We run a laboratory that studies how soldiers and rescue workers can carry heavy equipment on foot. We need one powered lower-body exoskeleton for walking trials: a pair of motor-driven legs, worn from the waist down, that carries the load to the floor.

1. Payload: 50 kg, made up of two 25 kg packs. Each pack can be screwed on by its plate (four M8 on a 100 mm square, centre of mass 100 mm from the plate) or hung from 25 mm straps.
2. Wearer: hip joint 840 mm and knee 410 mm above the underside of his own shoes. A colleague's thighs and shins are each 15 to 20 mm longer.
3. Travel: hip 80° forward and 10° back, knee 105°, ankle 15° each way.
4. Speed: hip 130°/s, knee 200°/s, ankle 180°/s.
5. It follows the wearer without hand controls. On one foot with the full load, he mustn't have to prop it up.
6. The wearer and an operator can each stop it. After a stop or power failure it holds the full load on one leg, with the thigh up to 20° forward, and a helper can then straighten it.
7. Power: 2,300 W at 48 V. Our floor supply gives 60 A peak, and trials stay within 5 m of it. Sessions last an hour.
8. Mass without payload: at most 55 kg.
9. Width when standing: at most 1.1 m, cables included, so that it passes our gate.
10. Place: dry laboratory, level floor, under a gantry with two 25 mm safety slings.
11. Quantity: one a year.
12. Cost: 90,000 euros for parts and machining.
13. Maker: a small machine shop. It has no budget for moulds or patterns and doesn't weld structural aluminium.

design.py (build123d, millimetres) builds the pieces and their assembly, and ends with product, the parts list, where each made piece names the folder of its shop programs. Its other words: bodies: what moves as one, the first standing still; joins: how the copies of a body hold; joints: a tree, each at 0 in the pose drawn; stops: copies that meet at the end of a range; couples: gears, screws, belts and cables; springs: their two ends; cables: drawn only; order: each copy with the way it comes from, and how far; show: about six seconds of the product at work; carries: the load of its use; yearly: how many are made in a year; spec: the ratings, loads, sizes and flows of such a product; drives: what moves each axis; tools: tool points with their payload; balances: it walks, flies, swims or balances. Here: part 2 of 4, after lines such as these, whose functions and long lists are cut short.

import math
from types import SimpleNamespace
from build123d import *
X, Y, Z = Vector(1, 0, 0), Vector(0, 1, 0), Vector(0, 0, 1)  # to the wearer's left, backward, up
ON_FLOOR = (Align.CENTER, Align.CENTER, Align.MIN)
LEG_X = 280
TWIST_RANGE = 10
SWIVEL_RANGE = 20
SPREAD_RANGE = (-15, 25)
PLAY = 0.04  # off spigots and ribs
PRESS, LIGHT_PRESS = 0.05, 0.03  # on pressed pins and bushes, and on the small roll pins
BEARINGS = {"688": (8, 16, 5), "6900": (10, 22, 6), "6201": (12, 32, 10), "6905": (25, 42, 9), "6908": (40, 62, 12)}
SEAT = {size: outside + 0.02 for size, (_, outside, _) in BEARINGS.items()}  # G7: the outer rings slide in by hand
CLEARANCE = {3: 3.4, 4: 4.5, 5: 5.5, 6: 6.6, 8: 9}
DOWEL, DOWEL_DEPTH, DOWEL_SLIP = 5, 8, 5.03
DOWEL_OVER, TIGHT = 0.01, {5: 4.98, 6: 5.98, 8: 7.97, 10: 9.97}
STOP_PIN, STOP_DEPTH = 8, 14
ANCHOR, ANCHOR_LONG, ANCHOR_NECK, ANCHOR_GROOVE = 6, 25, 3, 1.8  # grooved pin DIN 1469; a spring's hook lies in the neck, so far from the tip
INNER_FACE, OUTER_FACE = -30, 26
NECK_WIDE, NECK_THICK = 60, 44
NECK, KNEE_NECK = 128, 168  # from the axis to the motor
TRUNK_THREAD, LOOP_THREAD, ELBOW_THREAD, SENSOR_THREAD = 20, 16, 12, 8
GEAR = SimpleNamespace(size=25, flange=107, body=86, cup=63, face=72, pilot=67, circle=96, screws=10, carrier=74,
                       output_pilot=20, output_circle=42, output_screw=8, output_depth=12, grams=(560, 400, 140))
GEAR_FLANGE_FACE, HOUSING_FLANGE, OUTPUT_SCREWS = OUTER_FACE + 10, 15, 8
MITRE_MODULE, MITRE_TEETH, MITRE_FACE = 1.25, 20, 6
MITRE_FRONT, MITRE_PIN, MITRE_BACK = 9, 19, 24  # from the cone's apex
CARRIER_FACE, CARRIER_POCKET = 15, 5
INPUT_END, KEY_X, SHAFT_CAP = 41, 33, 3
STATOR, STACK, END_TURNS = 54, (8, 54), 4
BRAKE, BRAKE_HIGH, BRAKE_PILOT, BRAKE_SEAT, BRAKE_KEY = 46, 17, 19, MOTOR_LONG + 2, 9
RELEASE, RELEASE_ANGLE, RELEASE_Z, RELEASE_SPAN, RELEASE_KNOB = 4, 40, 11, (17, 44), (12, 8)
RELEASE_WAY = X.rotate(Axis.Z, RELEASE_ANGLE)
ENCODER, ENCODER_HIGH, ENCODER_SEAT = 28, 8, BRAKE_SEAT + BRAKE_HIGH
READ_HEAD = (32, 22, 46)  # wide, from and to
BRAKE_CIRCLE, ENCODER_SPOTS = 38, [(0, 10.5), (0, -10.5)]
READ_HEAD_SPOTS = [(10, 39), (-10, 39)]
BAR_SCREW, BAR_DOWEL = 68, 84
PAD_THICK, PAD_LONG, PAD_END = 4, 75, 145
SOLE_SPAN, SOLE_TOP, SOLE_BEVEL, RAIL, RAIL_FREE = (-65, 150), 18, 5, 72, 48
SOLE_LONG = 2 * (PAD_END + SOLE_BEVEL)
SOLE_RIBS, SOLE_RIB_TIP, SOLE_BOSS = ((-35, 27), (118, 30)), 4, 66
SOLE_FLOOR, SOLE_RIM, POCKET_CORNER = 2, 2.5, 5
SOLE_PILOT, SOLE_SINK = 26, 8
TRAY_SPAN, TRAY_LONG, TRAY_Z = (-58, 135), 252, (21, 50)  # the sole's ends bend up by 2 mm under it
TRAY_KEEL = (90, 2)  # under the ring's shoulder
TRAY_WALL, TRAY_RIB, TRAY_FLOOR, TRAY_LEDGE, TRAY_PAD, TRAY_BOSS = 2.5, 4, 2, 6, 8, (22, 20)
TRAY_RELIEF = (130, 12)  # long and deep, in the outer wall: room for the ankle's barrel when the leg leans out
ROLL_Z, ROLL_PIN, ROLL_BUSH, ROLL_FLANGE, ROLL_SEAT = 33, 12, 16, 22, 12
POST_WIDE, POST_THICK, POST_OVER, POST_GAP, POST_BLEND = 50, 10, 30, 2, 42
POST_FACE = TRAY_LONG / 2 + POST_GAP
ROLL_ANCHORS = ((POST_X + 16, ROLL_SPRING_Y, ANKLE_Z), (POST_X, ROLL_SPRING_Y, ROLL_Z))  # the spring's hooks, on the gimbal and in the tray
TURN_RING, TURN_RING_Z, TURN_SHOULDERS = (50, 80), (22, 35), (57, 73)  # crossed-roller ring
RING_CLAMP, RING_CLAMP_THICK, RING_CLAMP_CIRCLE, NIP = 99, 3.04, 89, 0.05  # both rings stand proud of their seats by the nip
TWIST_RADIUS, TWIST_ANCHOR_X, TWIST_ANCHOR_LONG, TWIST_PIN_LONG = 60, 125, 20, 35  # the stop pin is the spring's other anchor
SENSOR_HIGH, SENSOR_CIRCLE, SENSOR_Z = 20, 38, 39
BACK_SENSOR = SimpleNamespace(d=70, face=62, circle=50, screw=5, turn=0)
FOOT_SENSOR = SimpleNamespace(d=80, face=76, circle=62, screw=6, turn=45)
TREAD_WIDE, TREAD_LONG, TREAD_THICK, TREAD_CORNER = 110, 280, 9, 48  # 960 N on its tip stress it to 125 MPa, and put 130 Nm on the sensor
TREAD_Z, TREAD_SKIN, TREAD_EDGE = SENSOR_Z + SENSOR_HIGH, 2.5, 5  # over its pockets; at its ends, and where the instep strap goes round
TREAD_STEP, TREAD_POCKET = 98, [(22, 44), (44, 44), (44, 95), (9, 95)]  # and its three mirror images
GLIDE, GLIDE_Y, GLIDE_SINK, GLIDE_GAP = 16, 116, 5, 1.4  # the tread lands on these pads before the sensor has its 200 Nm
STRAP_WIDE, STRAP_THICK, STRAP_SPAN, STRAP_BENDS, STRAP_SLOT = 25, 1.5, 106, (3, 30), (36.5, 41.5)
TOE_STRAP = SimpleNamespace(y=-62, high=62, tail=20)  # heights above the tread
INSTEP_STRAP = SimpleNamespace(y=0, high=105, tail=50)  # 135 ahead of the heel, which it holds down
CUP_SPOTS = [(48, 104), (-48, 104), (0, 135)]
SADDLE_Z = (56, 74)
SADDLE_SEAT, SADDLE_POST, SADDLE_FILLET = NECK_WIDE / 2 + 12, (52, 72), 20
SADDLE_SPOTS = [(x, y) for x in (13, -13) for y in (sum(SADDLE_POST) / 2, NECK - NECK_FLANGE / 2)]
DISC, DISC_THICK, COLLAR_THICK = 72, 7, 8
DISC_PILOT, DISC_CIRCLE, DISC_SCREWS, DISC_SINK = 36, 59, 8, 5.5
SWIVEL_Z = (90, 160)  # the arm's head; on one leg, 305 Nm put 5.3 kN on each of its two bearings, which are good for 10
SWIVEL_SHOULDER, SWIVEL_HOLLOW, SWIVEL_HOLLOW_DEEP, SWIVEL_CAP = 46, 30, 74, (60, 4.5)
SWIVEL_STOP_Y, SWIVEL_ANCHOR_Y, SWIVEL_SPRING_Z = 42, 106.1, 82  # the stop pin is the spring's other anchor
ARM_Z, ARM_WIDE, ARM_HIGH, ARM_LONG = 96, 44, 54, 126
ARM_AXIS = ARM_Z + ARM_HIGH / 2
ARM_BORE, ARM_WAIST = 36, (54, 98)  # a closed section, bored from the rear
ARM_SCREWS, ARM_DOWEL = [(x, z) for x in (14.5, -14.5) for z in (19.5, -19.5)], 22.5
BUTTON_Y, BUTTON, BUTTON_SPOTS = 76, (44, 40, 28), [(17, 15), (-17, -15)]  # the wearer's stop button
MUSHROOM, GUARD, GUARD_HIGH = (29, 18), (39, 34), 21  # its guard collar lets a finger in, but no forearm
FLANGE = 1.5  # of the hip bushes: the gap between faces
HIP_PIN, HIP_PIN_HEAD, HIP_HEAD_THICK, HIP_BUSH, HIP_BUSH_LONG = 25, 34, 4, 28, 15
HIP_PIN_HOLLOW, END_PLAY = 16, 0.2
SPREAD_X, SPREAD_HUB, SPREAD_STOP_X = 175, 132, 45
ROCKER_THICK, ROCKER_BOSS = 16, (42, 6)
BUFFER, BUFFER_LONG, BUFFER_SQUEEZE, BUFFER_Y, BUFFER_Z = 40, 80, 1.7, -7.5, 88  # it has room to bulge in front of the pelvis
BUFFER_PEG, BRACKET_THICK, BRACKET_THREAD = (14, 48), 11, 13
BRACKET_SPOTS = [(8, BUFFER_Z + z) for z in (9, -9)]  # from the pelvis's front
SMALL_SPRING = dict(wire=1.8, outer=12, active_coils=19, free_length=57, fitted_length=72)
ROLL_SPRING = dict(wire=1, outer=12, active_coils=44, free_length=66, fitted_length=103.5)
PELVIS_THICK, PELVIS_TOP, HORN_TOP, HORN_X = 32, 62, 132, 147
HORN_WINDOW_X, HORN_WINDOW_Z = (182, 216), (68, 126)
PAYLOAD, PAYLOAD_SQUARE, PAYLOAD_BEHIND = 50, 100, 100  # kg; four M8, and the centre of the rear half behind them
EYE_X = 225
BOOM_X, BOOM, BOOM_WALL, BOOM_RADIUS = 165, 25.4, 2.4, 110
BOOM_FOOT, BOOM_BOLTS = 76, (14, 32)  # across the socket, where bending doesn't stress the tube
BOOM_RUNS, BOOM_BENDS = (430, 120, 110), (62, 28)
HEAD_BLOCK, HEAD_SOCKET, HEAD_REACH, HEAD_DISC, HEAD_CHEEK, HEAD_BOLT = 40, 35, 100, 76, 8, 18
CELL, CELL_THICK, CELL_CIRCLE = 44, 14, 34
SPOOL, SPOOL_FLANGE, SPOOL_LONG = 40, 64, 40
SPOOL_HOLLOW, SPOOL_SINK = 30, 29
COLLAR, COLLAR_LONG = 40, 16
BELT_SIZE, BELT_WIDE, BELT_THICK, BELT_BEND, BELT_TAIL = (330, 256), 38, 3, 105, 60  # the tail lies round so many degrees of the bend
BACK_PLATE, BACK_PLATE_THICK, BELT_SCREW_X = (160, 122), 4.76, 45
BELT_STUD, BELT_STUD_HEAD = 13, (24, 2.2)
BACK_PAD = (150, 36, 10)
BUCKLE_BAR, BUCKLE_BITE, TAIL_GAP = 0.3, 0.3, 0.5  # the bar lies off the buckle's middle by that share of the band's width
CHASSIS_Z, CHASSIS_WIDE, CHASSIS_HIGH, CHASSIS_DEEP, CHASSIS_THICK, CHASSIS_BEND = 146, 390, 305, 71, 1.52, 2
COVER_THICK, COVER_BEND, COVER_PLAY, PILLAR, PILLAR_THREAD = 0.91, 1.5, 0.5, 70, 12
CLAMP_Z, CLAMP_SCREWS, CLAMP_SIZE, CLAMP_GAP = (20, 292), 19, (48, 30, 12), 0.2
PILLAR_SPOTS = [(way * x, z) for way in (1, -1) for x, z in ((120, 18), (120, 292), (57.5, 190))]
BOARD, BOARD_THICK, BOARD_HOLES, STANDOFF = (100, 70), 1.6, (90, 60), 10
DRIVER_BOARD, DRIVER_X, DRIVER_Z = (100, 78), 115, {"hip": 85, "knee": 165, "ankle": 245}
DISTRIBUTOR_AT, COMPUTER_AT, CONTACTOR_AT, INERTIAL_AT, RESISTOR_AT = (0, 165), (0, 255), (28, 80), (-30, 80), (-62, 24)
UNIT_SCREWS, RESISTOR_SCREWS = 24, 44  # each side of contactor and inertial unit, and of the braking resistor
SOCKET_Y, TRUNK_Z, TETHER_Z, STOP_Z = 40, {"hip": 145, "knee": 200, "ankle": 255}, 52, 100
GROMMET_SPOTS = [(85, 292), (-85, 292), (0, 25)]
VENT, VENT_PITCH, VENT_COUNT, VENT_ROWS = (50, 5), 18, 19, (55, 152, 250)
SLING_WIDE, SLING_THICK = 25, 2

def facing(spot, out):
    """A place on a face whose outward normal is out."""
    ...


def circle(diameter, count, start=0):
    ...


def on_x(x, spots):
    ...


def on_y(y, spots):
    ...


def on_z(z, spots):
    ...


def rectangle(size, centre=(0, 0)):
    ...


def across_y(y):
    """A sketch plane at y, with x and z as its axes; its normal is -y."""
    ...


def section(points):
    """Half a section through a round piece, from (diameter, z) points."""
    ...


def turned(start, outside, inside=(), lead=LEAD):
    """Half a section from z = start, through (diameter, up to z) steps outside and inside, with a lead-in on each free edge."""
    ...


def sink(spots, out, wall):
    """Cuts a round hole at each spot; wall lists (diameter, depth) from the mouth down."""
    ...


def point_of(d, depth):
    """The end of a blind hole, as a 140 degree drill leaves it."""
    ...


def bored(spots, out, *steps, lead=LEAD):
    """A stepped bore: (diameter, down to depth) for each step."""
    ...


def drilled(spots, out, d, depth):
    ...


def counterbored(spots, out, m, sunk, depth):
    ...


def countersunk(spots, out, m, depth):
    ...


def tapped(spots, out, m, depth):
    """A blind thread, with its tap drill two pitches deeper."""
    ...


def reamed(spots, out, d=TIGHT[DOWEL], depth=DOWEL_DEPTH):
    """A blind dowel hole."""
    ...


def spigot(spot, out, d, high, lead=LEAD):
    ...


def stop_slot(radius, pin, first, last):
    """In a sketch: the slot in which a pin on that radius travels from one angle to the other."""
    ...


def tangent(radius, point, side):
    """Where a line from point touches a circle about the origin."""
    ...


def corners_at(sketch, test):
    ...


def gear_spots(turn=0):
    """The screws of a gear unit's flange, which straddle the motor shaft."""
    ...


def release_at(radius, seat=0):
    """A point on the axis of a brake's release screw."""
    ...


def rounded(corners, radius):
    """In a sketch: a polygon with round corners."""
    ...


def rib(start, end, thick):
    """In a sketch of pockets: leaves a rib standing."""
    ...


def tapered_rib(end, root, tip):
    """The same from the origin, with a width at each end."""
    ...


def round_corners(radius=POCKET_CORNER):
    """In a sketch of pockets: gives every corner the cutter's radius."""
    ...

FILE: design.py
def make_tray():
    """Alike fore and aft, so that it serves either foot."""
    (inner, outer), (low, top), seat = TRAY_SPAN, TRAY_Z, TURN_RING_Z[1] - NIP
    middle, end, ring = (inner + outer) / 2, TRAY_LONG / 2, RING_CLAMP / 2 + 3.5
    with BuildPart() as tray:
        with BuildSketch(Plane.XY.offset(low)):
            with Locations((middle, 0)):
                Rectangle(outer - inner, TRAY_LONG)
        extrude(amount=top - low)
        spigot((0, 0, low), -Z, *TRAY_KEEL)
        # Two ribs run from each roll bush's boss to the ring. Under the tread the bays between them are open
        with BuildSketch(mode=Mode.PRIVATE) as bays:
            with Locations((middle, 0)):
                Rectangle(outer - inner - 2 * TRAY_WALL, TRAY_LONG - 2 * TRAY_WALL)
            Circle(ring, mode=Mode.SUBTRACT)
            rib((inner, 0), (0, 0), 50)
            for way in (1, -1):
                with Locations((0, way * end)):
                    Rectangle(TRAY_BOSS[0], 2 * TRAY_BOSS[1], mode=Mode.SUBTRACT)
                with Locations((ROLL_ANCHORS[1][0], way * end)):
                    Rectangle(2 * ANCHOR, 2 * (DOWEL_DEPTH + 2), mode=Mode.SUBTRACT)
                for side in (1, -1):
                    rib((side * (TRAY_BOSS[0] - TRAY_RIB) / 2, way * GLIDE_Y), (side * (ring - 2 * TRAY_RIB), way * 20), TRAY_RIB)
            round_corners()
        *open_bays, wing = (Pos(0, 0, top) * bay for bay in bays.sketch_local.faces().sort_by(Axis.X))
        for bay in open_bays:
            extrude(bay, top - low, dir=-Z, mode=Mode.SUBTRACT)
        extrude(wing, top - low - TRAY_PAD, dir=-Z, mode=Mode.SUBTRACT)
        with BuildSketch(Plane.XY.offset(top)) as floors:  # the floor stays thick round the stop slot and the spring's anchor
            add(Pos(0, 0, -top) * wing)
            Polygon((0, -26), (TWIST_RADIUS + 8, -18), (outer, -4), (outer, 4), (TWIST_RADIUS + 8, 18), (0, 26), align=None, mode=Mode.SUBTRACT)
            round_corners(POCKET_CORNER - 0.1)
        extrude(amount=low + TRAY_FLOOR - top, mode=Mode.SUBTRACT)
        with BuildSketch(Plane.XY.offset(top)):  # of the rest a ledge is left, which stiffens the walls
            add(floors.sketch_local)
            offset(amount=-TRAY_LEDGE)
            round_corners()
        extrude(amount=low - top, mode=Mode.SUBTRACT)
        with BuildSketch(Plane.XY.offset(top)):
            with Locations((outer, 0)):
                Rectangle(4 * TRAY_WALL, TRAY_RELIEF[0])
        extrude(amount=-TRAY_RELIEF[1], mode=Mode.SUBTRACT)
        drilled([(0, 0, top)], Z, RING_CLAMP + 1, top - seat)
        bored([(0, 0, seat)], Z, (TURN_RING[1] + PLAY / 2, seat - TURN_RING_Z[0]), (TURN_SHOULDERS[1], seat - low + TRAY_KEEL[1]))
        tapped(on_z(seat, circle(RING_CLAMP_CIRCLE, 8)), Z, 4, 9)
        with BuildSketch(Plane.XY.offset(low)):
            stop_slot(TWIST_RADIUS, STOP_PIN, -TWIST_RANGE, TWIST_RANGE)
        extrude(amount=TRAY_PAD, mode=Mode.SUBTRACT)
        drilled([(TWIST_ANCHOR_X, 0, low + TRAY_PAD)], Z, TIGHT[ANCHOR], TRAY_PAD)
        for way in (1, -1):  # seats of roll bush, roll spring's anchor and glide pad
            bored([(0, way * end, ROLL_Z)], way * Y, (ROLL_BUSH, ROLL_SEAT))
            drilled([(ROLL_ANCHORS[1][0], way * end, ROLL_Z)], way * Y, TIGHT[ANCHOR], DOWEL_DEPTH + 2)
            bored([(0, way * GLIDE_Y, top)], Z, (GLIDE, GLIDE_SINK))
    return tray.part


def make_ring_clamp():  # holds the turn ring down in the tray
    with BuildPart() as clamp:
        with BuildSketch():
            Circle(RING_CLAMP / 2)
            Circle(TURN_SHOULDERS[1] / 2, mode=Mode.SUBTRACT)
            with Locations(*circle(RING_CLAMP_CIRCLE, 8)):
                Circle(CLEARANCE[4] / 2, mode=Mode.SUBTRACT)
        extrude(amount=RING_CLAMP_THICK)
    return clamp.part


RAIL_X = (SOLE_SPAN[0] + RAIL / 2, SOLE_SPAN[1] - RAIL / 2)


def make_sole():
    (inner, outer), thick = SOLE_SPAN, SOLE_TOP - PAD_THICK
    with BuildPart() as sole:
        with BuildSketch(Plane.XY.offset(PAD_THICK)) as outline:
            with Locations(((inner + outer) / 2, 0)):
                RectangleRounded(outer - inner, SOLE_LONG, 6)
            with Locations(*[((inner + outer) / 2, way * SOLE_LONG / 2) for way in (1, -1)]):
                RectangleRounded(outer - inner - 2 * RAIL, 2 * RAIL_FREE, 12, mode=Mode.SUBTRACT)
        extrude(amount=thick)
        with BuildSketch(Plane.YZ):  # the rails' ends are bevelled below
            for way in (1, -1):
                with Locations((way * SOLE_LONG / 2, PAD_THICK)):
                    RegularPolygon(SOLE_BEVEL, 4)
        extrude(amount=outer, both=True, mode=Mode.SUBTRACT)
        with BuildSketch(Plane.XY.offset(SOLE_TOP)):
            add(outline.sketch_local)
            offset(amount=-SOLE_RIM)
            Rectangle(2 * outer, 2 * (POST_FACE + POST_THICK), mode=Mode.INTERSECT)
            Circle(SOLE_BOSS / 2, mode=Mode.SUBTRACT)
            rib((0, 0), (TWIST_RADIUS, 0), 2 * STOP_PIN)
            for way in (1, -1):
                for x, root in SOLE_RIBS:
                    tapered_rib((x, way * SOLE_LONG / 2), root, SOLE_RIB_TIP)
            round_corners()
        extrude(amount=SOLE_FLOOR - thick, mode=Mode.SUBTRACT)
        bored([(0, 0, SOLE_TOP)], Z, (SOLE_PILOT, 3.5))
        counterbored(on_z(PAD_THICK, circle(SENSOR_CIRCLE, 4, 45)), -Z, 5, SOLE_SINK, thick)
        drilled([(TWIST_RADIUS, 0, SOLE_TOP)], Z, TIGHT[STOP_PIN], thick)
    return sole.part


def make_glide_pad():  # the overloaded tread lands on it, and can still turn
    with BuildPart() as pad:
        revolve(turned(-GLIDE_SINK, [(GLIDE + 2 * PLAY, TREAD_Z + TREAD_THICK - TREAD_EDGE - GLIDE_GAP - TRAY_Z[1])]), Axis.Z)
    return pad.part


def make_sole_hub():
    low, top = TURN_RING_Z[0], TURN_RING_Z[1] - NIP
    with BuildPart() as hub:
        revolve(turned(SOLE_TOP - 3, [(SOLE_PILOT - PLAY, SOLE_TOP), (TURN_SHOULDERS[0], low), (TURN_RING[0] - PLAY / 2, top)], [(22, top)]), Axis.Z)
        drilled(on_z(top, circle(SENSOR_CIRCLE, 4, 45)), Z, CLEARANCE[5], top - SOLE_TOP)
    return hub.part


def make_sensor_spacer():  # clamps the turn ring's inner ring, and lifts the sensor clear of the outer one
    thick = SENSOR_Z - TURN_RING_Z[1]
    with BuildPart() as spacer:
        revolve(turned(0, [(TURN_SHOULDERS[0], thick)], [(26, thick)]), Axis.Z)
        drilled(on_z(thick, circle(SENSOR_CIRCLE, 4, 45)), Z, CLEARANCE[5], thick)
    return spacer.part


def make_sole_pad():
    with BuildPart() as pad:
        with BuildSketch():
            RectangleRounded(RAIL, PAD_LONG, 6)
        extrude(amount=PAD_THICK)
    return pad.part


def sensor_spots(sensor):
    """The threads in a force sensor's measuring face."""
    return circle(sensor.circle, 4, sensor.turn)


def make_tread():
    with BuildPart() as tread:
        with BuildSketch():
            RectangleRounded(TREAD_WIDE, TREAD_LONG, TREAD_CORNER)
            for way in (1, -1):  # notches and slots for the straps
                with Locations(*[(way * (STRAP_CORNER + 10), strap.y) for strap in (TOE_STRAP, INSTEP_STRAP)]):
                    RectangleRounded(20, STRAP_WIDE + 9, 5, mode=Mode.SUBTRACT)
                with Locations((way * sum(STRAP_SLOT) / 2, INSTEP_STRAP.y)):
                    SlotOverall(STRAP_WIDE + 5, STRAP_SLOT[1] - STRAP_SLOT[0], rotation=90, mode=Mode.SUBTRACT)
            Circle(17, mode=Mode.SUBTRACT)
        extrude(amount=TREAD_THICK)
        with BuildSketch():  # pockets beside a spine that tapers toward toe and heel
            rounded(TREAD_POCKET, POCKET_CORNER)
            mirror(about=Plane.XZ)
            mirror(about=Plane.YZ)
        extrude(amount=TREAD_THICK - TREAD_SKIN, mode=Mode.SUBTRACT)
        with BuildSketch():  # the thinner ends, and beds that keep the instep strap off the sensor
            Rectangle(TREAD_WIDE, TREAD_LONG)
            Rectangle(TREAD_WIDE, 2 * TREAD_STEP, mode=Mode.SUBTRACT)
            with Locations(*[(way * TREAD_WIDE / 2, INSTEP_STRAP.y) for way in (1, -1)]):
                RectangleRounded(TREAD_WIDE - 2 * STRAP_SLOT[0] + 4, STRAP_WIDE + 12, 5)
        extrude(amount=TREAD_THICK - TREAD_EDGE, mode=Mode.SUBTRACT)
        countersunk(on_z(TREAD_THICK, sensor_spots(FOOT_SENSOR)), Z, FOOT_SENSOR.screw, TREAD_THICK)
        drilled(on_z(TREAD_THICK, CUP_SPOTS), Z, 4, TREAD_THICK)
    return tread.part


def make_heel_cup():
    with BuildPart() as cup:
        for wall, high in ((10, 16), (4, 48)):
            with BuildSketch():
                RectangleRounded(TREAD_WIDE, TREAD_LONG, TREAD_CORNER)
                RectangleRounded(TREAD_WIDE - 2 * wall, TREAD_LONG - 2 * wall, TREAD_CORNER - wall, mode=Mode.SUBTRACT)
                with Locations((0, 82)):
                    Rectangle(2 * TREAD_WIDE, TREAD_LONG, align=(Align.CENTER, Align.MAX), mode=Mode.SUBTRACT)
            extrude(amount=high)
        with BuildSketch(Plane.YZ):  # its low sides turn under the ankle's cheek
            Polygon((82, 16), (114, 16), (133, 48), (82, 48), align=None)
        extrude(amount=TREAD_WIDE, both=True, mode=Mode.SUBTRACT)
        drilled(on_z(0, CUP_SPOTS), -Z, 2.8, 13)
    return cup.part


def buckled(start, wide, thick, span, rise, bend, tail):
    """The two halves of a band, each a list of (straight, then degrees, inside radius). After start they rise, and turn toward each other:
    the first is folded round its buckle's bar and sewn, the second goes under the cam and lies over the first as a tail."""
    across, lift = span / 2 - bend, thick + TAIL_GAP
    fixed = [(rise, 90, bend), (across - BUCKLE_BAR * wide, 180, thick), (0.6 * wide, 0, 0)]
    free = [(rise + lift, 90, bend), (2 * across, tail[0], bend + lift), (tail[1], 0, 0)]
    return start + fixed, start + free


def shoe_halves(strap, thick, start):
    low, high = STRAP_BENDS
    return buckled(start, STRAP_WIDE, STRAP_THICK, STRAP_SPAN, thick + strap.high - low - high, high, (90, strap.tail))


STRAP_CORNER = STRAP_SPAN / 2 - STRAP_BENDS[0]
TOE_HALVES = shoe_halves(TOE_STRAP, TREAD_THICK, [(STRAP_CORNER, 90, STRAP_BENDS[0])])
INSTEP_HALVES = shoe_halves(INSTEP_STRAP, TREAD_EDGE,  # it crosses over the tread, above the sensor
                            [(STRAP_SLOT[1] - 3 * STRAP_THICK, -90, STRAP_THICK), (TREAD_EDGE - 2 * STRAP_THICK, 90, STRAP_THICK),
                             (STRAP_CORNER - STRAP_SLOT[1], 90, STRAP_BENDS[0])])
BELT_HALVES = buckled([(BELT_SIZE[0] / 2 - BELT_BEND, 90, BELT_BEND)], BELT_WIDE, BELT_THICK, BELT_SIZE[0], BELT_SIZE[1] - 2 * BELT_BEND, BELT_BEND,
                      (BELT_TAIL, 10))


def webbing(halves, wide, thick):
    """A band whose middle lies under y = 0, with its first half toward +x."""
    with BuildPart() as band:
        with BuildSketch():
            with BuildLine():
                for way, half in zip((1, -1), halves):
                    at, ahead = Vector(0, -thick / 2), X * way
                    for straight, angle, radius in half:
                        at = Line(at, at + ahead * straight) @ 1
                        if angle:
                            arc = JernArc(at, ahead, radius + thick / 2, way * angle)
                            at, ahead = arc @ 1, arc % 1
            trace(line_width=thick)
        extrude(amount=wide / 2, both=True)
    return band.part


def make_shoe_strap():
    return webbing(TOE_HALVES, STRAP_WIDE, STRAP_THICK)


def make_instep_strap():
    return webbing(INSTEP_HALVES, STRAP_WIDE, STRAP_THICK)


# ================================================================ Hip
def make_saddle():
    """The swivel's seat, in one piece with its foot on the hip's neck."""
    (under, top), foot, (front, back) = SADDLE_Z, NECK_WIDE / 2, SADDLE_POST
    left, right = (NECK_THICK / 2, back), (-NECK_THICK / 2, back)
    with BuildPart() as saddle:
        with BuildSketch(Plane.XY.offset(under)):
            Circle(DISC / 2)
            Polygon((0, 0), tangent(DISC / 2, left, -1), left, right, tangent(DISC / 2, right, 1), align=None)
        extrude(amount=top - under)
        with BuildSketch(Plane.YZ) as post:
            Polygon((front, foot), (NECK, foot), (NECK, SADDLE_SEAT), (back, SADDLE_SEAT), (back, under + 1), (0, under + 1), (0, under), (front, under),
                    align=None)
            fillet(corners_at(post, lambda y, z: (y, z) == (front, under)), SADDLE_FILLET)
        extrude(amount=NECK_THICK / 2, both=True)
        bored([(0, 0, top)], Z, (DISC_PILOT, top - under))
        tapped(on_z(top, DISC_SPOTS), Z, 5, 12)
        reamed([(0, SWIVEL_STOP_Y, top)], Z, TIGHT[STOP_PIN], STOP_DEPTH)
        counterbored(on_z(top, SADDLE_SPOTS), Z, 6, top - SADDLE_SEAT, top - foot)
        reamed([(0, BAR_DOWEL, foot)], -Z, DOWEL_SLIP)
    return saddle.part


DISC_SPOTS = circle(DISC_CIRCLE, DISC_SCREWS, 180 / DISC_SCREWS)
SWIVEL_PIN_LONG = SWIVEL_Z[1] + END_PLAY / 2 - SADDLE_Z[1]


def make_swivel_pin():
    """The lower bearing is pressed on, the upper one bonded."""
    (bore, _, wide), shoulder = BEARINGS["6908"], SWIVEL_Z[0] - SADDLE_Z[1]
    with BuildPart() as pin:
        revolve(turned(-3, [(DISC_PILOT - PLAY, 0), (DISC, DISC_THICK), (SWIVEL_SHOULDER - PLAY, shoulder), (bore, shoulder + wide + 1),
                            (bore - PLAY / 2, SWIVEL_PIN_LONG)]), Axis.Z)
        drilled([(0, 0, -3)], -Z, SWIVEL_HOLLOW, SWIVEL_HOLLOW_DEEP)
        tapped([(0, 0, SWIVEL_PIN_LONG)], Z, 6, 9)
        drilled(on_z(DISC_THICK, DISC_SPOTS), Z, CLEARANCE[5], DISC_THICK)
    return pin.part


def make_swivel_collar():
    """It takes the heads of the flange's screws, and shields the lower bearing."""
    with BuildPart() as collar:
        revolve(turned(0, [(DISC, COLLAR_THICK)], [(SWIVEL_SHOULDER, COLLAR_THICK)]), Axis.Z)
        counterbored(on_z(COLLAR_THICK, DISC_SPOTS), Z, 5, DISC_SINK, COLLAR_THICK)
    return collar.part


def make_swivel_cap():
    d, thick = SWIVEL_CAP
    with BuildPart() as cap:
        revolve(turned(0, [(SWIVEL_SHOULDER, 1), (d, thick)]), Axis.Z)
        countersunk([(0, 0, thick)], Z, 6, thick)
    return cap.part


SPREAD_SEAT = ROCKER_BOSS[1] + ROCKER_THICK
SPREAD_PIN_LONG = SPREAD_SEAT + PELVIS_THICK + 2 * FLANGE + END_PLAY


def make_spread_pin():
    with BuildPart() as pin:
        revolve(turned(-HIP_HEAD_THICK, [(HIP_PIN_HEAD, 0), (HIP_PIN + PRESS, SPREAD_SEAT - 0.5), (HIP_PIN - PLAY, SPREAD_PIN_LONG)]), Axis.Z)
        tapped([(0, 0, SPREAD_PIN_LONG)], Z, 8, 15)
        sink([(0, 0, -HIP_HEAD_THICK)], -Z, [(HIP_PIN_HOLLOW, 0)] + point_of(HIP_PIN_HOLLOW, round(SPREAD_PIN_LONG) - 20))
    return pin.part


def make_pin_cap():
    with BuildPart() as cap:
        revolve(turned(0, [(HIP_PIN_HEAD, HIP_HEAD_THICK)], [(CLEARANCE[8], HIP_HEAD_THICK)], lead=0.3), Axis.Z)
    return cap.part


def make_hip_arm():
    """About its own axis: a square tube between the swivel's head and a flange, which bears 263 Nm of torsion on one leg."""
    low, high = (z - ARM_AXIS for z in SWIVEL_Z)
    (near, far), half, wide = ARM_WAIST, ARM_WIDE / 2, BEARINGS["6908"][2]
    with BuildPart() as arm:
        with BuildSketch(Plane.XY.offset(low)):
            Circle(DISC / 2)
        extrude(amount=high - low)
        for end, bottom in ((near, low), (ARM_LONG, -half)):
            with BuildSketch(Plane.XY.offset(bottom)) as plan:
                Circle(DISC / 2)
                Rectangle(ARM_WIDE, end, align=(Align.CENTER, Align.MIN))
                fillet(corners_at(plan, lambda x, y: 1 < y < DISC / 2), 10)
            extrude(amount=half - bottom)
        with BuildSketch(across_y(ARM_LONG)):
            Rectangle(ARM_WIDE, ARM_HIGH)
        extrude(amount=ARM_LONG - far)
        # Bearing seats, bore, stop slot and the seat of the spring's anchor
        for z, out in ((low, -Z), (high, Z)):
            bored([(0, 0, z)], out, (SEAT["6908"], wide), (58, (high - low) / 2))
        bored([(0, ARM_LONG, 0)], Y, (ARM_BORE, ARM_LONG - 38))
        with BuildSketch(Plane.XY.offset(low)):
            stop_slot(SWIVEL_STOP_Y, STOP_PIN, 90 - SWIVEL_RANGE, 90 + SWIVEL_RANGE)
        extrude(amount=6.5, mode=Mode.SUBTRACT)
        drilled([(0, SWIVEL_ANCHOR_Y, -ARM_HIGH / 2)], -Z, TIGHT[ANCHOR], 10)
        tapped(on_y(ARM_LONG, ARM_SCREWS), Y, 8, 17)
        reamed([(0, ARM_LONG, ARM_DOWEL)], Y)
        tapped([(x, BUTTON_Y + y, half) for x, y in BUTTON_SPOTS], Z, 4, 8)
    return arm.part


def rocker_of(side):  # its ear meets the buffer when the leg swings in
    reach, ear, half = LEG_X - SPREAD_X, SPREAD_HUB / 2 - BUFFER_LONG + BUFFER_SQUEEZE, ARM_HIGH / 2
    end, top = reach + ARM_WIDE / 2, BUFFER_Z + BUFFER / 2
    with BuildPart() as rocker:
        with BuildSketch(across_y(ROCKER_THICK)) as outline:
            Polygon((end, -half), (end, half), (ear, half), (ear, top), (ear - 10, top), (ear - 26, 10), (ear - 8, -half), align=None)
            fillet(corners_at(outline, lambda x, z: x < 0 and z < top), 14)
        extrude(amount=ROCKER_THICK)
        with BuildSketch(across_y(0)):
            with Locations((ear, BUFFER_Z)):
                Rectangle(10, BUFFER, align=(Align.MAX, Align.CENTER))
        extrude(amount=BUFFER / 2 - BUFFER_Y)
        spigot((0, 0, 0), -Y, *ROCKER_BOSS)
        spigot((reach, 0, 0), -Y, ARM_BORE - PLAY, 3)
        drilled([(reach, -3, 0)], -Y, ARM_BORE - 8, ROCKER_THICK + 3)
        bored([(0, -ROCKER_BOSS[1], 0)], -Y, (HIP_PIN, SPREAD_SEAT))
        drilled([(SPREAD_STOP_X, ROCKER_THICK, 0)], Y, TIGHT[STOP_PIN], ROCKER_THICK)
        drilled([(reach + x, ROCKER_THICK, z) for x, z in ARM_SCREWS], Y, CLEARANCE[8], ROCKER_THICK)
        reamed([(reach, 0, ARM_DOWEL)], -Y, DOWEL_SLIP)
        if side < 0:
            mirror(about=Plane.YZ, mode=Mode.REPLACE)
    return rocker.part


def make_left_rocker():
    return rocker_of(1)


def make_right_rocker():
    return rocker_of(-1)


def make_buffer_bracket():
    """About the buffer's axis, and alike above and below it; the buffer is pushed on to its peg"""
    front = ROCKER_THICK + FLANGE - BUFFER_Y
    with BuildPart() as bracket:
        with BuildSketch(Plane.YZ):
            Circle(BUFFER / 2)
            Rectangle(front + PELVIS_THICK - 8, BUFFER, align=(Align.MIN, Align.CENTER))
        extrude(amount=BRACKET_THICK)
        spigot((0, 0, 0), -X, *BUFFER_PEG)
        drilled([(0, front + y, z - BUFFER_Z) for y, z in BRACKET_SPOTS], -X, CLEARANCE[6], BRACKET_THICK)
    return bracket.part


# ================================================================ Pelvis, booms and harness
PELVIS_WEB = 4

def make_pelvis():
    end, low = SPREAD_X + SPREAD_HUB / 2, -SPREAD_HUB / 2
    edge = [(end, low), (end, HORN_TOP), (HORN_X, HORN_TOP), (HORN_X, PELVIS_TOP)]
    payload = rectangle((PAYLOAD_SQUARE, PAYLOAD_SQUARE))
    with BuildPart() as pelvis:
        with BuildSketch(across_y(PELVIS_THICK)) as outline:
            Polygon(*edge, *[(-x, z) for x, z in edge[::-1]], align=None)
            fillet(corners_at(outline, lambda x, z: z < 0), SPREAD_HUB / 2)
            fillet(corners_at(outline, lambda x, z: 1 < z < HORN_TOP - 1), 20)
            (near, far), (sill, head) = HORN_WINDOW_X, HORN_WINDOW_Z
            with Locations(*[(way * (near + far) / 2, (sill + head) / 2) for way in (1, -1)]):
                RectangleRounded(far - near, head - sill, 10, mode=Mode.SUBTRACT)
        extrude(amount=PELVIS_THICK)
        with BuildSketch(across_y(PELVIS_THICK)) as middle:  # pockets in the back, round the payload's bosses
            with Locations((0, (PELVIS_TOP + low) / 2)):
                Rectangle(2 * SPREAD_X, PELVIS_TOP - low - 10)
            with Locations((SPREAD_X, 0), (-SPREAD_X, 0)):
                Circle(SPREAD_HUB / 2, mode=Mode.SUBTRACT)
            with Locations(*[(x, 1.4 * z) for x, z in payload]):
                SlotOverall(0.4 * PAYLOAD_SQUARE + 20, 20, rotation=90, mode=Mode.SUBTRACT)
            fillet(corners_at(middle, lambda x, z: z > PELVIS_TOP - 6 or z < low + 6), 5)
        extrude(amount=PELVIS_THICK - PELVIS_WEB, mode=Mode.SUBTRACT)
        for way in (1, -1):
            hub = across_y(0).shift_origin((way * SPREAD_X, 0, 0))
            with BuildSketch(hub.offset(-PELVIS_THICK)) as sectors:  # pockets between the hub's ribs
                Circle(SPREAD_HUB / 2 - 4)
                Circle(20, mode=Mode.SUBTRACT)
                for angle in (45, 135):
                    Rectangle(SPREAD_HUB, 4, rotation=angle, mode=Mode.SUBTRACT)
                fillet(sectors.vertices(), 7)
            extrude(amount=PELVIS_THICK - PELVIS_WEB, mode=Mode.SUBTRACT)
            with BuildSketch(across_y(PELVIS_THICK)):  # and one under the eye
                with Locations((way * (far + end) / 2, 76)):
                    RectangleRounded(end - far - 8, 56, 7)
            extrude(amount=PELVIS_THICK - 14, mode=Mode.SUBTRACT)
            with BuildSketch(hub):
                stop_slot(SPREAD_STOP_X, STOP_PIN, *sorted(90 + way * (angle - 90) for angle in SPREAD_RANGE))
            extrude(amount=-PELVIS_WEB, mode=Mode.SUBTRACT)
            for y, out in ((0, -Y), (PELVIS_THICK, Y)):
                bored([(way * SPREAD_X, y, 0)], out, (HIP_BUSH, PELVIS_THICK / 2))
            bored([(way * BOOM_X, PELVIS_THICK / 2, HORN_TOP)], Z, (BOOM + 0.1, HORN_TOP - BOOM_FOOT))
            drilled([(way * HORN_X, PELVIS_THICK / 2, BOOM_FOOT + z) for z in BOOM_BOLTS], -way * X, CLEARANCE[6], near - HORN_X)
            tapped(on_x(way * end, BRACKET_SPOTS), way * X, 6, BRACKET_THREAD)
            tapped([(way * EYE_X, PELVIS_THICK / 2, HORN_TOP)], Z, 10, 20)
        tapped(on_y(PELVIS_THICK, payload), Y, 8, 18)
        drilled(on_y(0, circle(SENSOR_CIRCLE, 4, 45)), -Y, CLEARANCE[5], PELVIS_WEB)
    return pelvis.part


def boom_path():
    """Up from the pelvis, then forward over the shoulder."""
    with BuildLine(Plane.YZ, mode=Mode.PRIVATE) as path:
        last = Line((0, 0), (0, BOOM_RUNS[0]))
        for bend, run in zip(BOOM_BENDS, BOOM_RUNS[1:]):
            arc = JernArc(last @ 1, last % 1, BOOM_RADIUS, bend)
            last = Line(arc @ 1, arc @ 1 + (arc % 1) * run)
    return path.wire()


BOOM_TIP = boom_path() @ 1
REAR_LOAD, FRONT_LOAD = Y * (PELVIS_THICK + PAYLOAD_BEHIND), BOOM_TIP + (0, PELVIS_THICK / 2 - HEAD_REACH, BOOM_FOOT)


def make_boom():
    path = boom_path()
    with BuildPart() as boom:
        with BuildSketch():
            Circle(BOOM / 2)
            Circle(BOOM / 2 - BOOM_WALL, mode=Mode.SUBTRACT)
        sweep(path=path)
        drilled([(BOOM / 2, 0, z) for z in BOOM_BOLTS], X, CLEARANCE[6], BOOM)
        drilled([BOOM_TIP + (0, HEAD_BOLT, BOOM / 2)], Z, CLEARANCE[6], BOOM)
    return boom.part


def make_boom_head():
    """About the boom's tip; the same piece goes on both booms."""
    half, back = HEAD_BLOCK / 2, HEAD_REACH - 10
    with BuildPart() as head:
        with BuildSketch(Plane.YZ.offset(-half).shift_origin((-half, -HEAD_REACH, 0))):
            Circle(HEAD_DISC / 2)
            low, high = (back, -half), (back, half)
            Polygon((0, 0), tangent(HEAD_DISC / 2, low, -1), low, high, tangent(HEAD_DISC / 2, high, 1), align=None)
        extrude(amount=HEAD_CHEEK)
        with BuildSketch(across_y(HEAD_SOCKET)):
            Rectangle(HEAD_BLOCK, HEAD_BLOCK)
        extrude(amount=HEAD_SOCKET + 10)
        bored([(0, HEAD_SOCKET, 0)], Y, (BOOM + 0.1, HEAD_SOCKET))
        drilled([(0, HEAD_BOLT, half)], Z, CLEARANCE[6], HEAD_BLOCK)
        with BuildSketch(Plane.YZ.offset(-half)):  # lightening
            with Locations((-42, 0)):
                RectangleRounded(60, HEAD_BLOCK - 4, 7)
            SlotArc(Pos(-HEAD_REACH, 0) * Edge.make_circle(29.5, start_angle=60, end_angle=300), 11)
        extrude(amount=HEAD_CHEEK - 2, mode=Mode.SUBTRACT)
        drilled([(-half, -HEAD_REACH, 0)], -X, 18, HEAD_CHEEK)  # the spool touches only the load cell
        counterbored([(HEAD_CHEEK - half, y - HEAD_REACH, z) for y, z in circle(CELL_CIRCLE, 3)], X, 4, 4.5, HEAD_CHEEK)
    return head.part


def make_spool():
    """A load's strap hangs on it."""
    with BuildPart() as spool:
        top = HEAD_CHEEK + 1 + SPOOL_LONG
        revolve(turned(0, [(16, HEAD_CHEEK + 1), (SPOOL, top - 4), (SPOOL_FLANGE, top)]), Axis.Z)
        bored([(0, 0, top)], Z, (SPOOL_HOLLOW, SPOOL_SINK), (CLEARANCE[8], top), lead=0)
    return spool.part


def make_collar():
    with BuildPart() as collar:
        revolve(turned(0, [(COLLAR, COLLAR_LONG)], [(BOOM + 0.1, COLLAR_LONG)]), Axis.Z)
        drilled([(COLLAR / 2, 0, COLLAR_LONG / 2)], X, 5, 8)
    return collar.part


def make_back_plate():
    with BuildPart() as plate:
        with BuildSketch():
            RectangleRounded(*BACK_PLATE, 20)
            with Locations(*rectangle((76, BELT_WIDE + BACK_PAD[1] + 8))):  # under the pads
                SlotOverall(60, 20, mode=Mode.SUBTRACT)
        extrude(amount=BACK_PLATE_THICK)
        countersunk(on_z(BACK_PLATE_THICK, sensor_spots(BACK_SENSOR)), Z, 5, BACK_PLATE_THICK)
        drilled([(way * BELT_SCREW_X, 0, BACK_PLATE_THICK) for way in (1, -1)], Z, 5, BACK_PLATE_THICK)
    return plate.part


def make_back_pad():
    with BuildPart() as pad:
        with BuildSketch():
            RectangleRounded(*BACK_PAD[:2], 16)
        extrude(amount=BACK_PAD[2])
    return pad.part


def make_belt():
    with BuildPart() as belt:
        add(webbing(BELT_HALVES, BELT_WIDE, BELT_THICK))
        drilled([(way * BELT_SCREW_X, 0, 0) for way in (1, -1)], Y, BELT_STUD + 0.4, BELT_THICK)
    return belt.part


def make_belt_stud():  # its screw clamps it on the back plate, and its head keeps the webbing on
    head, thick = BELT_STUD_HEAD
    with BuildPart() as stud:
        revolve(turned(0, [(BELT_STUD, BELT_THICK), (head, BELT_THICK + thick)], [(CLEARANCE[5], BELT_THICK + thick)], lead=0.3), Axis.Z)
    return stud.part


# ================================================================ Back box
BOARD_CENTRES = [(way * DRIVER_X, z) for way in (1, -1) for z in DRIVER_Z.values()] + [DISTRIBUTOR_AT, COMPUTER_AT]
STANDOFF_SPOTS = [spot for centre in BOARD_CENTRES for spot in rectangle(BOARD_HOLES, centre)]
CLAMP_SPOTS = [(way * BOOM_X + dx, z) for way in (1, -1) for z in CLAMP_Z for dx in (CLAMP_SCREWS, -CLAMP_SCREWS)]
UNIT_SPOTS = [(x, z + dz) for x, z in (CONTACTOR_AT, INERTIAL_AT) for dz in (UNIT_SCREWS, -UNIT_SCREWS)]
UNIT_SPOTS += [(RESISTOR_AT[0] + dx, RESISTOR_AT[1]) for dx in (RESISTOR_SCREWS, -RESISTOR_SCREWS)]
STANDOFF_HOLE, GROMMET_HOLE, GROMMET_BORE, TETHER_THREAD, STOP_THREAD = 4.2, 13, 9.5, 32, 12
PLATE_HOLES = {STANDOFF_HOLE: STANDOFF_SPOTS, CLEARANCE[5]: CLAMP_SPOTS, CLEARANCE[4]: PILLAR_SPOTS + UNIT_SPOTS, GROMMET_HOLE: GROMMET_SPOTS}
SOCKETS = [(side, z, TRUNK_THREAD) for side in (1, -1) for z in TRUNK_Z.values()] + [(side, STOP_Z, STOP_THREAD) for side in (1, -1)]
SOCKET_HOLES = [(side, z, thread + 0.5) for side, z, thread in SOCKETS + [(1, TETHER_Z, TETHER_THREAD)]]
VENT_SPOTS = [((k - (VENT_COUNT - 1) / 2) * VENT_PITCH, z) for k in range(VENT_COUNT) for z in VENT_ROWS]
COVER_SKIRT = PILLAR + CHASSIS_THICK - COVER_PLAY


def make_chassis():  # a channel: the boards' plate, and a wall for the sockets on each side
    t, r, half = CHASSIS_THICK, CHASSIS_BEND, CHASSIS_WIDE / 2
    edge = [(half, 0), (half, CHASSIS_DEEP), (half - t, CHASSIS_DEEP), (half - t, t)]
    with BuildPart() as chassis:
        with BuildSketch() as plan:
            Polygon(*edge, *[(-x, y) for x, y in edge[::-1]], align=None)
            fillet(corners_at(plan, lambda x, y: y < 0.1), r + t)
            fillet(corners_at(plan, lambda x, y: abs(y - t) < 0.1), r)
        extrude(amount=CHASSIS_HIGH)
        for d, spots in PLATE_HOLES.items():
            drilled(on_y(0, spots), -Y, d, t)
        for side, z, d in SOCKET_HOLES:
            drilled([(side * half, SOCKET_Y, z)], X * side, d, t)
    return chassis.part


def make_cover():
    """A channel across the chassis. Its inner face lies on z = 0, and its two skirts rise from it"""
    t, r, low, top = COVER_THICK, COVER_BEND, -COVER_PLAY, CHASSIS_HIGH + COVER_PLAY
    with BuildPart() as cover:
        with BuildSketch(Plane.YZ) as side:
            Polygon((low - t, -t), (top + t, -t), (top + t, COVER_SKIRT), (top, COVER_SKIRT), (top, 0), (low, 0), (low, COVER_SKIRT),
                    (low - t, COVER_SKIRT), align=None)
            fillet(corners_at(side, lambda y, z: z < -0.1), r + t)
            fillet(corners_at(side, lambda y, z: abs(z) < 0.1), r)
        extrude(amount=CHASSIS_WIDE / 2, both=True)
        with BuildSketch():
            with Locations(*VENT_SPOTS):
                SlotOverall(*VENT, rotation=90)
            with Locations(*PILLAR_SPOTS):
                Circle(CLEARANCE[4] / 2)
        extrude(amount=-t, mode=Mode.SUBTRACT)
    return cover.part


def make_tube_clamp():  # the screws spring the chassis down on to its feet, which squeezes the tube with 250 N
    wide, deep, high = CLAMP_SIZE
    with BuildPart() as clamp:
        with BuildSketch() as outline:
            with Locations((0, BOOM / 2 - CLAMP_GAP)):
                Rectangle(wide, deep, align=(Align.CENTER, Align.MAX))
            fillet(corners_at(outline, lambda x, y: y < 0), 16)
            with Locations((0, BOOM / 2)):
                SlotCenterToCenter(BOOM, BOOM, rotation=90, mode=Mode.SUBTRACT)
        extrude(amount=high / 2, both=True)
        tapped([(way * CLAMP_SCREWS, BOOM / 2 - CLAMP_GAP, 0) for way in (1, -1)], Y, 5, 12)
    return clamp.part


def make_board(size=BOARD):
    """The bare board of a driver, and of the distributor"""
    with BuildPart() as board:
        with BuildSketch():
            Rectangle(*size)
            with Locations(*rectangle(BOARD_HOLES)):
                Circle(1.6, mode=Mode.SUBTRACT)
        extrude(amount=BOARD_THICK)
    return board.part


def make_driver_board():
    return make_board(DRIVER_BOARD)


def make_distributor_board():
    return make_board()


def make_spring(spring):
    """The coils as a tube, and a hook at each end, to its wire's middle; an odd quarter of a coil crosses the hooks"""
    outer, wire, length = spring["outer"], spring["wire"], spring["fitted_length"]
    hook = outer - wire
    first = min(hook - wire / 2, hook / 2 + 3 * wire)  # where a hook runs into the coils
    with BuildPart() as coil:
        revolve(turned(first, [(outer, length - first)], [(hook - wire, length - first)], lead=0), Axis.Z)
        for z, turn in ((hook / 2, 0), (length - hook / 2, 360 * spring["active_coils"])):
            with Locations(Location((0, 0, z), (0, 0, turn))):
                Torus(hook / 2, wire / 2, rotation=(90, 0, 0))
        Cylinder(outer, length, align=ON_FLOOR, mode=Mode.INTERSECT)
    return coil.part


def make_small_spring():
    return make_spring(SMALL_SPRING)


def make_roll_spring():
    return make_spring(ROLL_SPRING)


# ================================================================ Bought parts, to their catalogue sizes
def make_round(start, outside, inside=(), lead=0):
    with BuildPart() as part:
        revolve(turned(start, outside, inside, lead), Axis.Z)
    return part.part


def keyed_screw(head, m, length, key):
    top = max(z for _, z in head)
    with BuildPart() as screw:
        revolve(section([(0, -length), (0.8 * m, -length), (m, 0.1 * m - length)] + head + [(0, top)]), Axis.Z)
        with BuildSketch(Plane.XY.offset(top)):
            RegularPolygon(key / 2, 6, major_radius=False)
        extrude(amount=-0.42 * m, mode=Mode.SUBTRACT)
    return screw.part


def make_cap_screw(m, length):
    d, key = {3: (5.5, 2.5), 4: (7, 3), 5: (8.5, 4), 6: (10, 5), 8: (13, 6)}[m]
    return keyed_screw([(m, 0), (d, 0), (d, 0.9 * m), (0.9 * d, m)], m, length, key)


def make_button_screw(m, length):
    d, key = {3: (5.7, 2), 4: (7.6, 2.5), 5: (9.5, 3), 6: (10.5, 4)}[m]
    return keyed_screw([(m, 0), (d, 0), (d, 0.08 * m), (0.9 * d, 0.22 * m), (0.5 * d, 0.55 * m)], m, length, key)


def make_sunk_screw(m, length):
    return keyed_screw([(m, -0.62 * m), (2.24 * m, 0)], m, length, m - 2)


def make_set_screw(m, length):
    return keyed_screw([(m, 0)], m, length, m / 2)


def make_hexagon(across, high, bore):
    with BuildPart() as nut:
        with BuildSketch():
            RegularPolygon(across / 2, 6, major_radius=False)
            Circle(bore / 2, mode=Mode.SUBTRACT)
        extrude(amount=high)
    return nut.part


def make_pillar():
    with BuildPart() as pillar:
        with BuildSketch():
            RegularPolygon(3.5, 6, major_radius=False)
        extrude(amount=PILLAR)
        for z, way in ((0, -Z), (PILLAR, Z)):
            drilled([(0, 0, z)], way, 4, PILLAR_THREAD)
    return pillar.part


def make_dowel(d, length):
    return make_round(0, [(d + DOWEL_OVER, length)], lead=d / 10)


def make_anchor(d, length):
    """A grooved pin with a neck for a spring's hook."""
    neck, d = length - ANCHOR_NECK, d + DOWEL_OVER
    return make_round(0, [(d, neck - 1.25), (d - ANCHOR_GROOVE, neck + 1.25), (d, length)], lead=0.3)


def make_bearing_ring(name, outer):
    bore, outside, wide = BEARINGS[name]
    race = bore + 0.32 * (outside - bore)
    return make_round(0, [(outside if outer else race, wide)], [(race + 0.4 if outer else bore, wide)])


def make_o_ring(bore, cord):
    with BuildPart() as ring:
        Torus((bore + cord) / 2, cord / 2)
    return ring.part


def make_key():
    with BuildPart() as key:
        with BuildSketch(across_y(6.2)):
            SlotOverall(12, 3, rotation=90)
        extrude(amount=3)
    return key.part


def make_mitre_gear():
    """The cone's apex is the origin; one tooth lies toward +x."""
    m, pitch = MITRE_MODULE, MITRE_MODULE * MITRE_TEETH / 2
    cone = pitch * math.sqrt(2)
    base, shrink = cone * math.cos(math.radians(20)), 1 - MITRE_FACE / cone
    up = Vector(1, 0, -1).normalized()
    back = Plane(origin=(pitch, 0, pitch), x_dir=up, z_dir=(1, 0, 1))

    def involute(radius):
        angle = math.acos(min(base / radius, 1))
        return math.tan(angle) - angle

    def flank(height, way):
        radius = cone + height
        angle = (math.pi * m / 2 - 0.1) / (2 * cone) + involute(cone) - involute(radius)
        return back.from_local_coords((radius * math.cos(angle) - cone, way * radius * math.sin(angle), 0))

    def tooth(scale):
        left, right = ([flank(h * m, way) * scale for h in (-1.5, -0.7, 0.2, 1)] for way in (1, -1))
        return Wire([Edge.make_line(*left[:2]), Edge.make_three_point_arc(*left[1:]), Edge.make_line(left[-1], right[-1]),
                     Edge.make_three_point_arc(*right[:0:-1]), Edge.make_line(right[1], right[0]), Edge.make_line(right[0], left[0])])

    root = Vector(pitch, 0, pitch) - up * 1.25 * m
    with BuildPart() as gear:
        toe, heel = (2 * root.X * 0.66, MITRE_FRONT), (2 * root.X * 1.03, root.Z * 1.03)
        hub = [(20, root.Z + 1.5), (20, MITRE_BACK - 1), (10.5, MITRE_BACK - 1), (10.5, MITRE_BACK), (8, MITRE_BACK)]
        revolve(section([(8, MITRE_FRONT), toe, heel, *hub]), Axis.Z)
        with PolarLocations(0, MITRE_TEETH):
            add(Solid.make_loft([tooth(1), tooth(shrink + 0.02)], ruled=True))
        drilled([(0, 10, MITRE_PIN)], Y, 3, 20)
    return gear.part


def make_circular_spline():
    """The gear unit's fixed part, with the outer ring of its crossed-roller bearing and its lip seal."""
    cup, face = GEAR.cup, GEAR.face
    with BuildPart() as case:
        revolve(turned(OUTER_FACE - 3, [(GEAR.pilot - PLAY, OUTER_FACE), (GEAR.flange, GEAR_FLANGE_FACE), (GEAR.body, face - 1)],
                       [(cup + 0.2, face - 14), (cup + 5, face - 11), (cup + 11, face - 5), (cup + 5, face - 1)], lead=0), Axis.Z)
        drilled(on_z(GEAR_FLANGE_FACE, gear_spots(90)), Z, CLEARANCE[5], GEAR_FLANGE_FACE - OUTER_FACE)
    return case.part


def make_flexspline():
    """The cup with the output flange, which is the bearing's inner ring."""
    cup, face = GEAR.cup, GEAR.face
    with BuildPart() as output:
        revolve(turned(OUTER_FACE, [(cup, face - 13.9), (cup + 4.9, face - 10.95), (cup + 10.9, face - 5.05), (cup + 4.9, face)],
                       [(cup - 1.8, face - 15), (GEAR.output_pilot, face)], lead=0), Axis.Z)
        drilled(on_z(face, circle(GEAR.output_circle, OUTPUT_SCREWS)), Z, GEAR.output_screw, GEAR.output_depth)
    return output.part


def keyed_hub(start, outside):
    """For a 10 mm shaft with a 3 mm key."""
    end = outside[-1][1]
    with BuildPart() as hub:
        revolve(turned(start, outside, [(10, end)], lead=0), Axis.Z)
        with BuildSketch():
            Rectangle(3, 6.3, align=(Align.CENTER, Align.MIN))
        extrude(amount=end, mode=Mode.SUBTRACT)
    return hub.part


def make_wave_generator():
    return keyed_hub(CARRIER_FACE + 6, [(13, 27), (GEAR.cup - 2, 35), (20, INPUT_END + 1)])


def make_stator():
    low, high = STACK
    return make_round(low - END_TURNS, [(48, low), (STATOR - PLAY, high), (48, high + END_TURNS)], [(34, low), (31, high), (34, high + END_TURNS)])


def make_rotor():
    return make_round(STACK[0], [(30, STACK[1])], [(12, STACK[1])])


def make_brake(high=BRAKE_HIGH):
    """Its leads and the encoder's pass down its flat side; the encoder is screwed to its back."""
    with BuildPart() as brake:
        revolve(turned(-1.5, [(BRAKE_PILOT - PLAY, 0), (BRAKE, high)], [(15.5, 3), (30, 9), (15.5, high)], lead=0), Axis.Z)
        with Locations((BRAKE / 2, 0, 0)):
            Box(6, BRAKE, high, align=ON_FLOOR, mode=Mode.SUBTRACT)
        counterbored(on_z(high, circle(BRAKE_CIRCLE, 3, 60)), Z, 3, high - BRAKE_HIGH + 3.5, high)
        drilled(on_z(high, ENCODER_SPOTS), Z, 3, 6)
        drilled([release_at(BRAKE / 2)], RELEASE_WAY, RELEASE, 2 * RELEASE)
    return brake.part


def make_release_screw():
    (tip, neck), (knob, high) = RELEASE_SPAN, RELEASE_KNOB
    with BuildPart() as screw:
        revolve(section([(0, tip), (1, tip), (RELEASE, tip + 1.5), (RELEASE, neck), (knob, neck), (knob, neck + high), (0, neck + high)]), Axis.Z)
        drilled(on_z(neck + high, circle(knob + 1, 8)), Z, 3, high)
    return screw.part


def make_brake_disc(high=BRAKE_HIGH):
    return keyed_hub(1, [(15, 3.1), (29.6, 8.9), (15, high - 1)])


def make_motor_encoder():
    with BuildPart() as encoder:
        revolve(turned(0, [(ENCODER, ENCODER_HIGH)], [(12, ENCODER_HIGH)], lead=0), Axis.Z)
        drilled(on_z(ENCODER_HIGH, ENCODER_SPOTS), Z, CLEARANCE[3], ENCODER_HIGH)
    return encoder.part


def make_read_head():
    wide, low, high = READ_HEAD
    with BuildPart() as head:
        with BuildSketch(Plane.YZ.offset(INNER_FACE)):
            with Locations((0, (low + high) / 2)):
                RectangleRounded(wide, high - low, 7)
        extrude(amount=-NECK_THICK / 2 - INNER_FACE)
        counterbored(on_x(INNER_FACE, READ_HEAD_SPOTS), -X, 3, 3, 8)
    return head.part


# Fittings and connectors: their panel thread, and how far they reach behind the panel, across, and out; an angled one rises, then reaches out
TRUNK_PLUG = SimpleNamespace(thread=TRUNK_THREAD, behind=15, body=27, long=62, rise=30, reach=48, outlet=20)  # size M23
TETHER_PLUG = SimpleNamespace(thread=TETHER_THREAD, behind=14, body=40, rise=36, reach=55, outlet=34)
STOP_PLUG = SimpleNamespace(thread=STOP_THREAD, behind=10, body=15, long=42)
LOOP_GLAND = SimpleNamespace(thread=LOOP_THREAD, behind=7, body=20, long=30)
ELBOW = SimpleNamespace(thread=ELBOW_THREAD, behind=7, body=17, rise=12, reach=26, outlet=15)
PANEL_THREAD, PANEL_NUT, SENSOR_PLUG_LONG = 7, 4, 24


def panel_end(plug):
    """Section of the contacts behind the panel, and of the thread through it."""
    return [(0, -plug.behind), (plug.thread - 2, -plug.behind), (plug.thread - 2, -PANEL_THREAD), (plug.thread, -PANEL_THREAD), (plug.thread, 0)]


def make_plug(plug):
    """A panel socket with the cable's plug screwed on."""
    d, long = plug.body, plug.long
    with BuildPart() as part:
        revolve(section(panel_end(plug) + [(d - 2, 0), (d - 2, 0.2 * long), (d, 0.2 * long), (d, 0.55 * long), (d - 3, 0.55 * long), (0.7 * d, long),
                                           (0, long)]), Axis.Z)
        with BuildSketch():
            RegularPolygon((d - 1) / 2, 6, major_radius=False)
        extrude(amount=4)
    return part.part


def make_angled(plug):
    """The same with an angled plug, which points along x."""
    top = plug.rise + plug.outlet / 2 + 1.5
    with BuildPart() as part:
        revolve(section(panel_end(plug) + [(plug.body - 2, 0), (plug.body - 2, 3), (plug.body, 3), (plug.body, top), (0, top)]), Axis.Z)
        with Locations(facing((0, 0, plug.rise), X)):
            Cylinder(plug.outlet / 2, plug.reach, align=ON_FLOOR)
    return part.part


def make_turn_ring(outer):
    (bore, outside), high = TURN_RING, TURN_RING_Z[1] - TURN_RING_Z[0]
    if outer:
        return make_round(0, [(outside, high)], [(65, 3), (71, 10), (65, high)])
    return make_round(0, [(64.9, 3.05), (70.9, 9.95), (64.9, high)], [(bore, high)])


def make_force_sensor(size):
    with BuildPart() as sensor:
        revolve(turned(0, [(size.d, SENSOR_HIGH - 2), (size.face, SENSOR_HIGH)]), Axis.Z)
        drilled(on_z(0, circle(SENSOR_CIRCLE, 4, 45)), -Z, 5, 9)
        drilled(on_z(SENSOR_HIGH, sensor_spots(size)), Z, size.screw, 9)
    return sensor.part


def make_load_cell():
    with BuildPart() as cell:
        revolve(turned(0, [(CELL, CELL_THICK)], [(8, CELL_THICK)]), Axis.Z)
        drilled(on_z(0, circle(CELL_CIRCLE, 3, 90)), -Z, 4, 11)
    return cell.part


def make_buckle(wide, thick):
    """A cam buckle: the tail runs along x on y = 0, between the bed and the sprung cam, whose lever frees it at a touch."""
    half, cam, bar = 0.6 * wide, (-BUCKLE_BAR * wide, thick + 3.5 - BUCKLE_BITE), (BUCKLE_BAR * wide, -TAIL_GAP - 2 * thick)
    with BuildPart() as buckle:
        with BuildSketch():
            Polygon((-half, -2.5), (0, -2.5), (0, 0), (-half, 0), align=None)
            with Locations(bar):
                Circle(thick - 0.05)
            with Locations(cam):
                Circle(3.5)
                Rectangle(0.8 * wide, 2.5, align=(Align.MIN, Align.MIN))
        extrude(amount=wide / 2 + 0.5, both=True)
        for way in (1, -1):
            with BuildSketch(Plane.XY.offset(way * (wide / 2 + 0.5))):
                low, high = bar[1] - 2 * thick, cam[1] + 4
                with Locations((0, (low + high) / 2)):
                    RectangleRounded(2 * half + 2, high - low, 3)
            extrude(amount=way * 2.5)
    return buckle.part


EYE_RADIUS, EYE_WIRE, EYE_TOP = 17.5, 10, 40  # DIN 580 M10


def eye_ring(z, mode=Mode.ADD):
    with Locations((0, 0, z - EYE_RADIUS)):
        Torus(EYE_RADIUS, EYE_WIRE / 2, rotation=(90, 0, 0), mode=mode)


def make_eye_bolt():
    with BuildPart() as eye:
        revolve(turned(-17, [(10, 0), (25, 6)]), Axis.Z)
        eye_ring(EYE_TOP)
    return eye.part


def make_sling(points):
    with BuildPart() as sling:
        with BuildSketch(Plane.XZ):
            Polygon((5, 0), *[(x + SLING_WIDE / 2, z) for x, z in points], *[(x - SLING_WIDE / 2, z) for x, z in points[::-1]], (-5, 0), align=None)
        extrude(amount=SLING_THICK / 2, both=True)
        Cylinder(8, 10, rotation=(0, 90, 0))
        eye_ring(0, Mode.SUBTRACT)
    return sling.part


CLIP_EYE = BOOM / 2 + 7


def make_cable_clip():
    with BuildPart() as clip:
        with BuildSketch():
            Circle(BOOM / 2 + 2)
            with Locations((0, CLIP_EYE)):
                Circle(7)
                Circle(GROMMET_BORE / 2, mode=Mode.SUBTRACT)
            Circle(BOOM / 2, mode=Mode.SUBTRACT)
        extrude(amount=14)
    return clip.part


def make_grommet():
    with BuildPart() as grommet:
        t = CHASSIS_THICK
        d = GROMMET_HOLE
        revolve(section([(GROMMET_BORE, -1.5), (d + 3, -1.5), (d + 3, 0), (d, 0), (d, t), (d + 1, t), (d - 0.4, t + 2), (GROMMET_BORE, t + 2)]), Axis.Z)
    return grommet.part


def make_flanged_unit(wide, long, high, screws=UNIT_SCREWS):
    """A contactor, an inertial unit or a resistor: a case between two screw lugs."""
    with BuildPart() as unit:
        with BuildSketch():
            SlotOverall(2 * screws + 12, 14, rotation=90)
        extrude(amount=3)
        with BuildSketch():
            RectangleRounded(wide, long, 6)
        extrude(amount=high)
        drilled([(0, way * screws, 3) for way in (1, -1)], Z, CLEARANCE[4], 3)
    return unit.part


def make_computer():
    with BuildPart() as computer:
        add(make_board())
        with BuildSketch(Plane.XY.offset(BOARD_THICK)):
            Rectangle(76, 50)
        extrude(amount=14)
    return computer.part


def make_stop_pendant():
    with BuildPart() as pendant:
        with BuildSketch():
            RectangleRounded(68, 68, 8)
        extrude(amount=52)
        revolve(turned(52, [(24, 66), (40, 78)], lead=2), Axis.Z)
    return pendant.part


def make_button_box():
    wide, long, high = BUTTON
    with BuildPart() as case:
        with BuildSketch():
            RectangleRounded(wide, long, 5)
        extrude(amount=high)
        revolve(turned(high, *[[(d, high + GUARD_HIGH)] for d in GUARD], lead=0), Axis.Z)
        counterbored(on_z(high + GUARD_HIGH, BUTTON_SPOTS), Z, 4, GUARD_HIGH + 4.5, high + GUARD_HIGH)
    return case.part


# ================================================================ Where every copy goes, what it moves with, and in which order
places, bodies, joins = {}, {"pelvis": []}, []
joints, couples, drives, stops, springs, cables = [], [], [], [], [], []
ALONG_X, ALONG_Y = Rot(0, 90, 0), Rot(-90, 0, 0)  # turn a round piece's z into x or y
HALF_TURN = Rot(0, 0, 180)


def point(frame, spot):
    return [round(v, 3) for v in (frame * Pos(*spot)).position]


def heading(frame, way):
    return [round(v, 5) for v in ((frame * Pos(*way)).position - frame.position).normalized()]
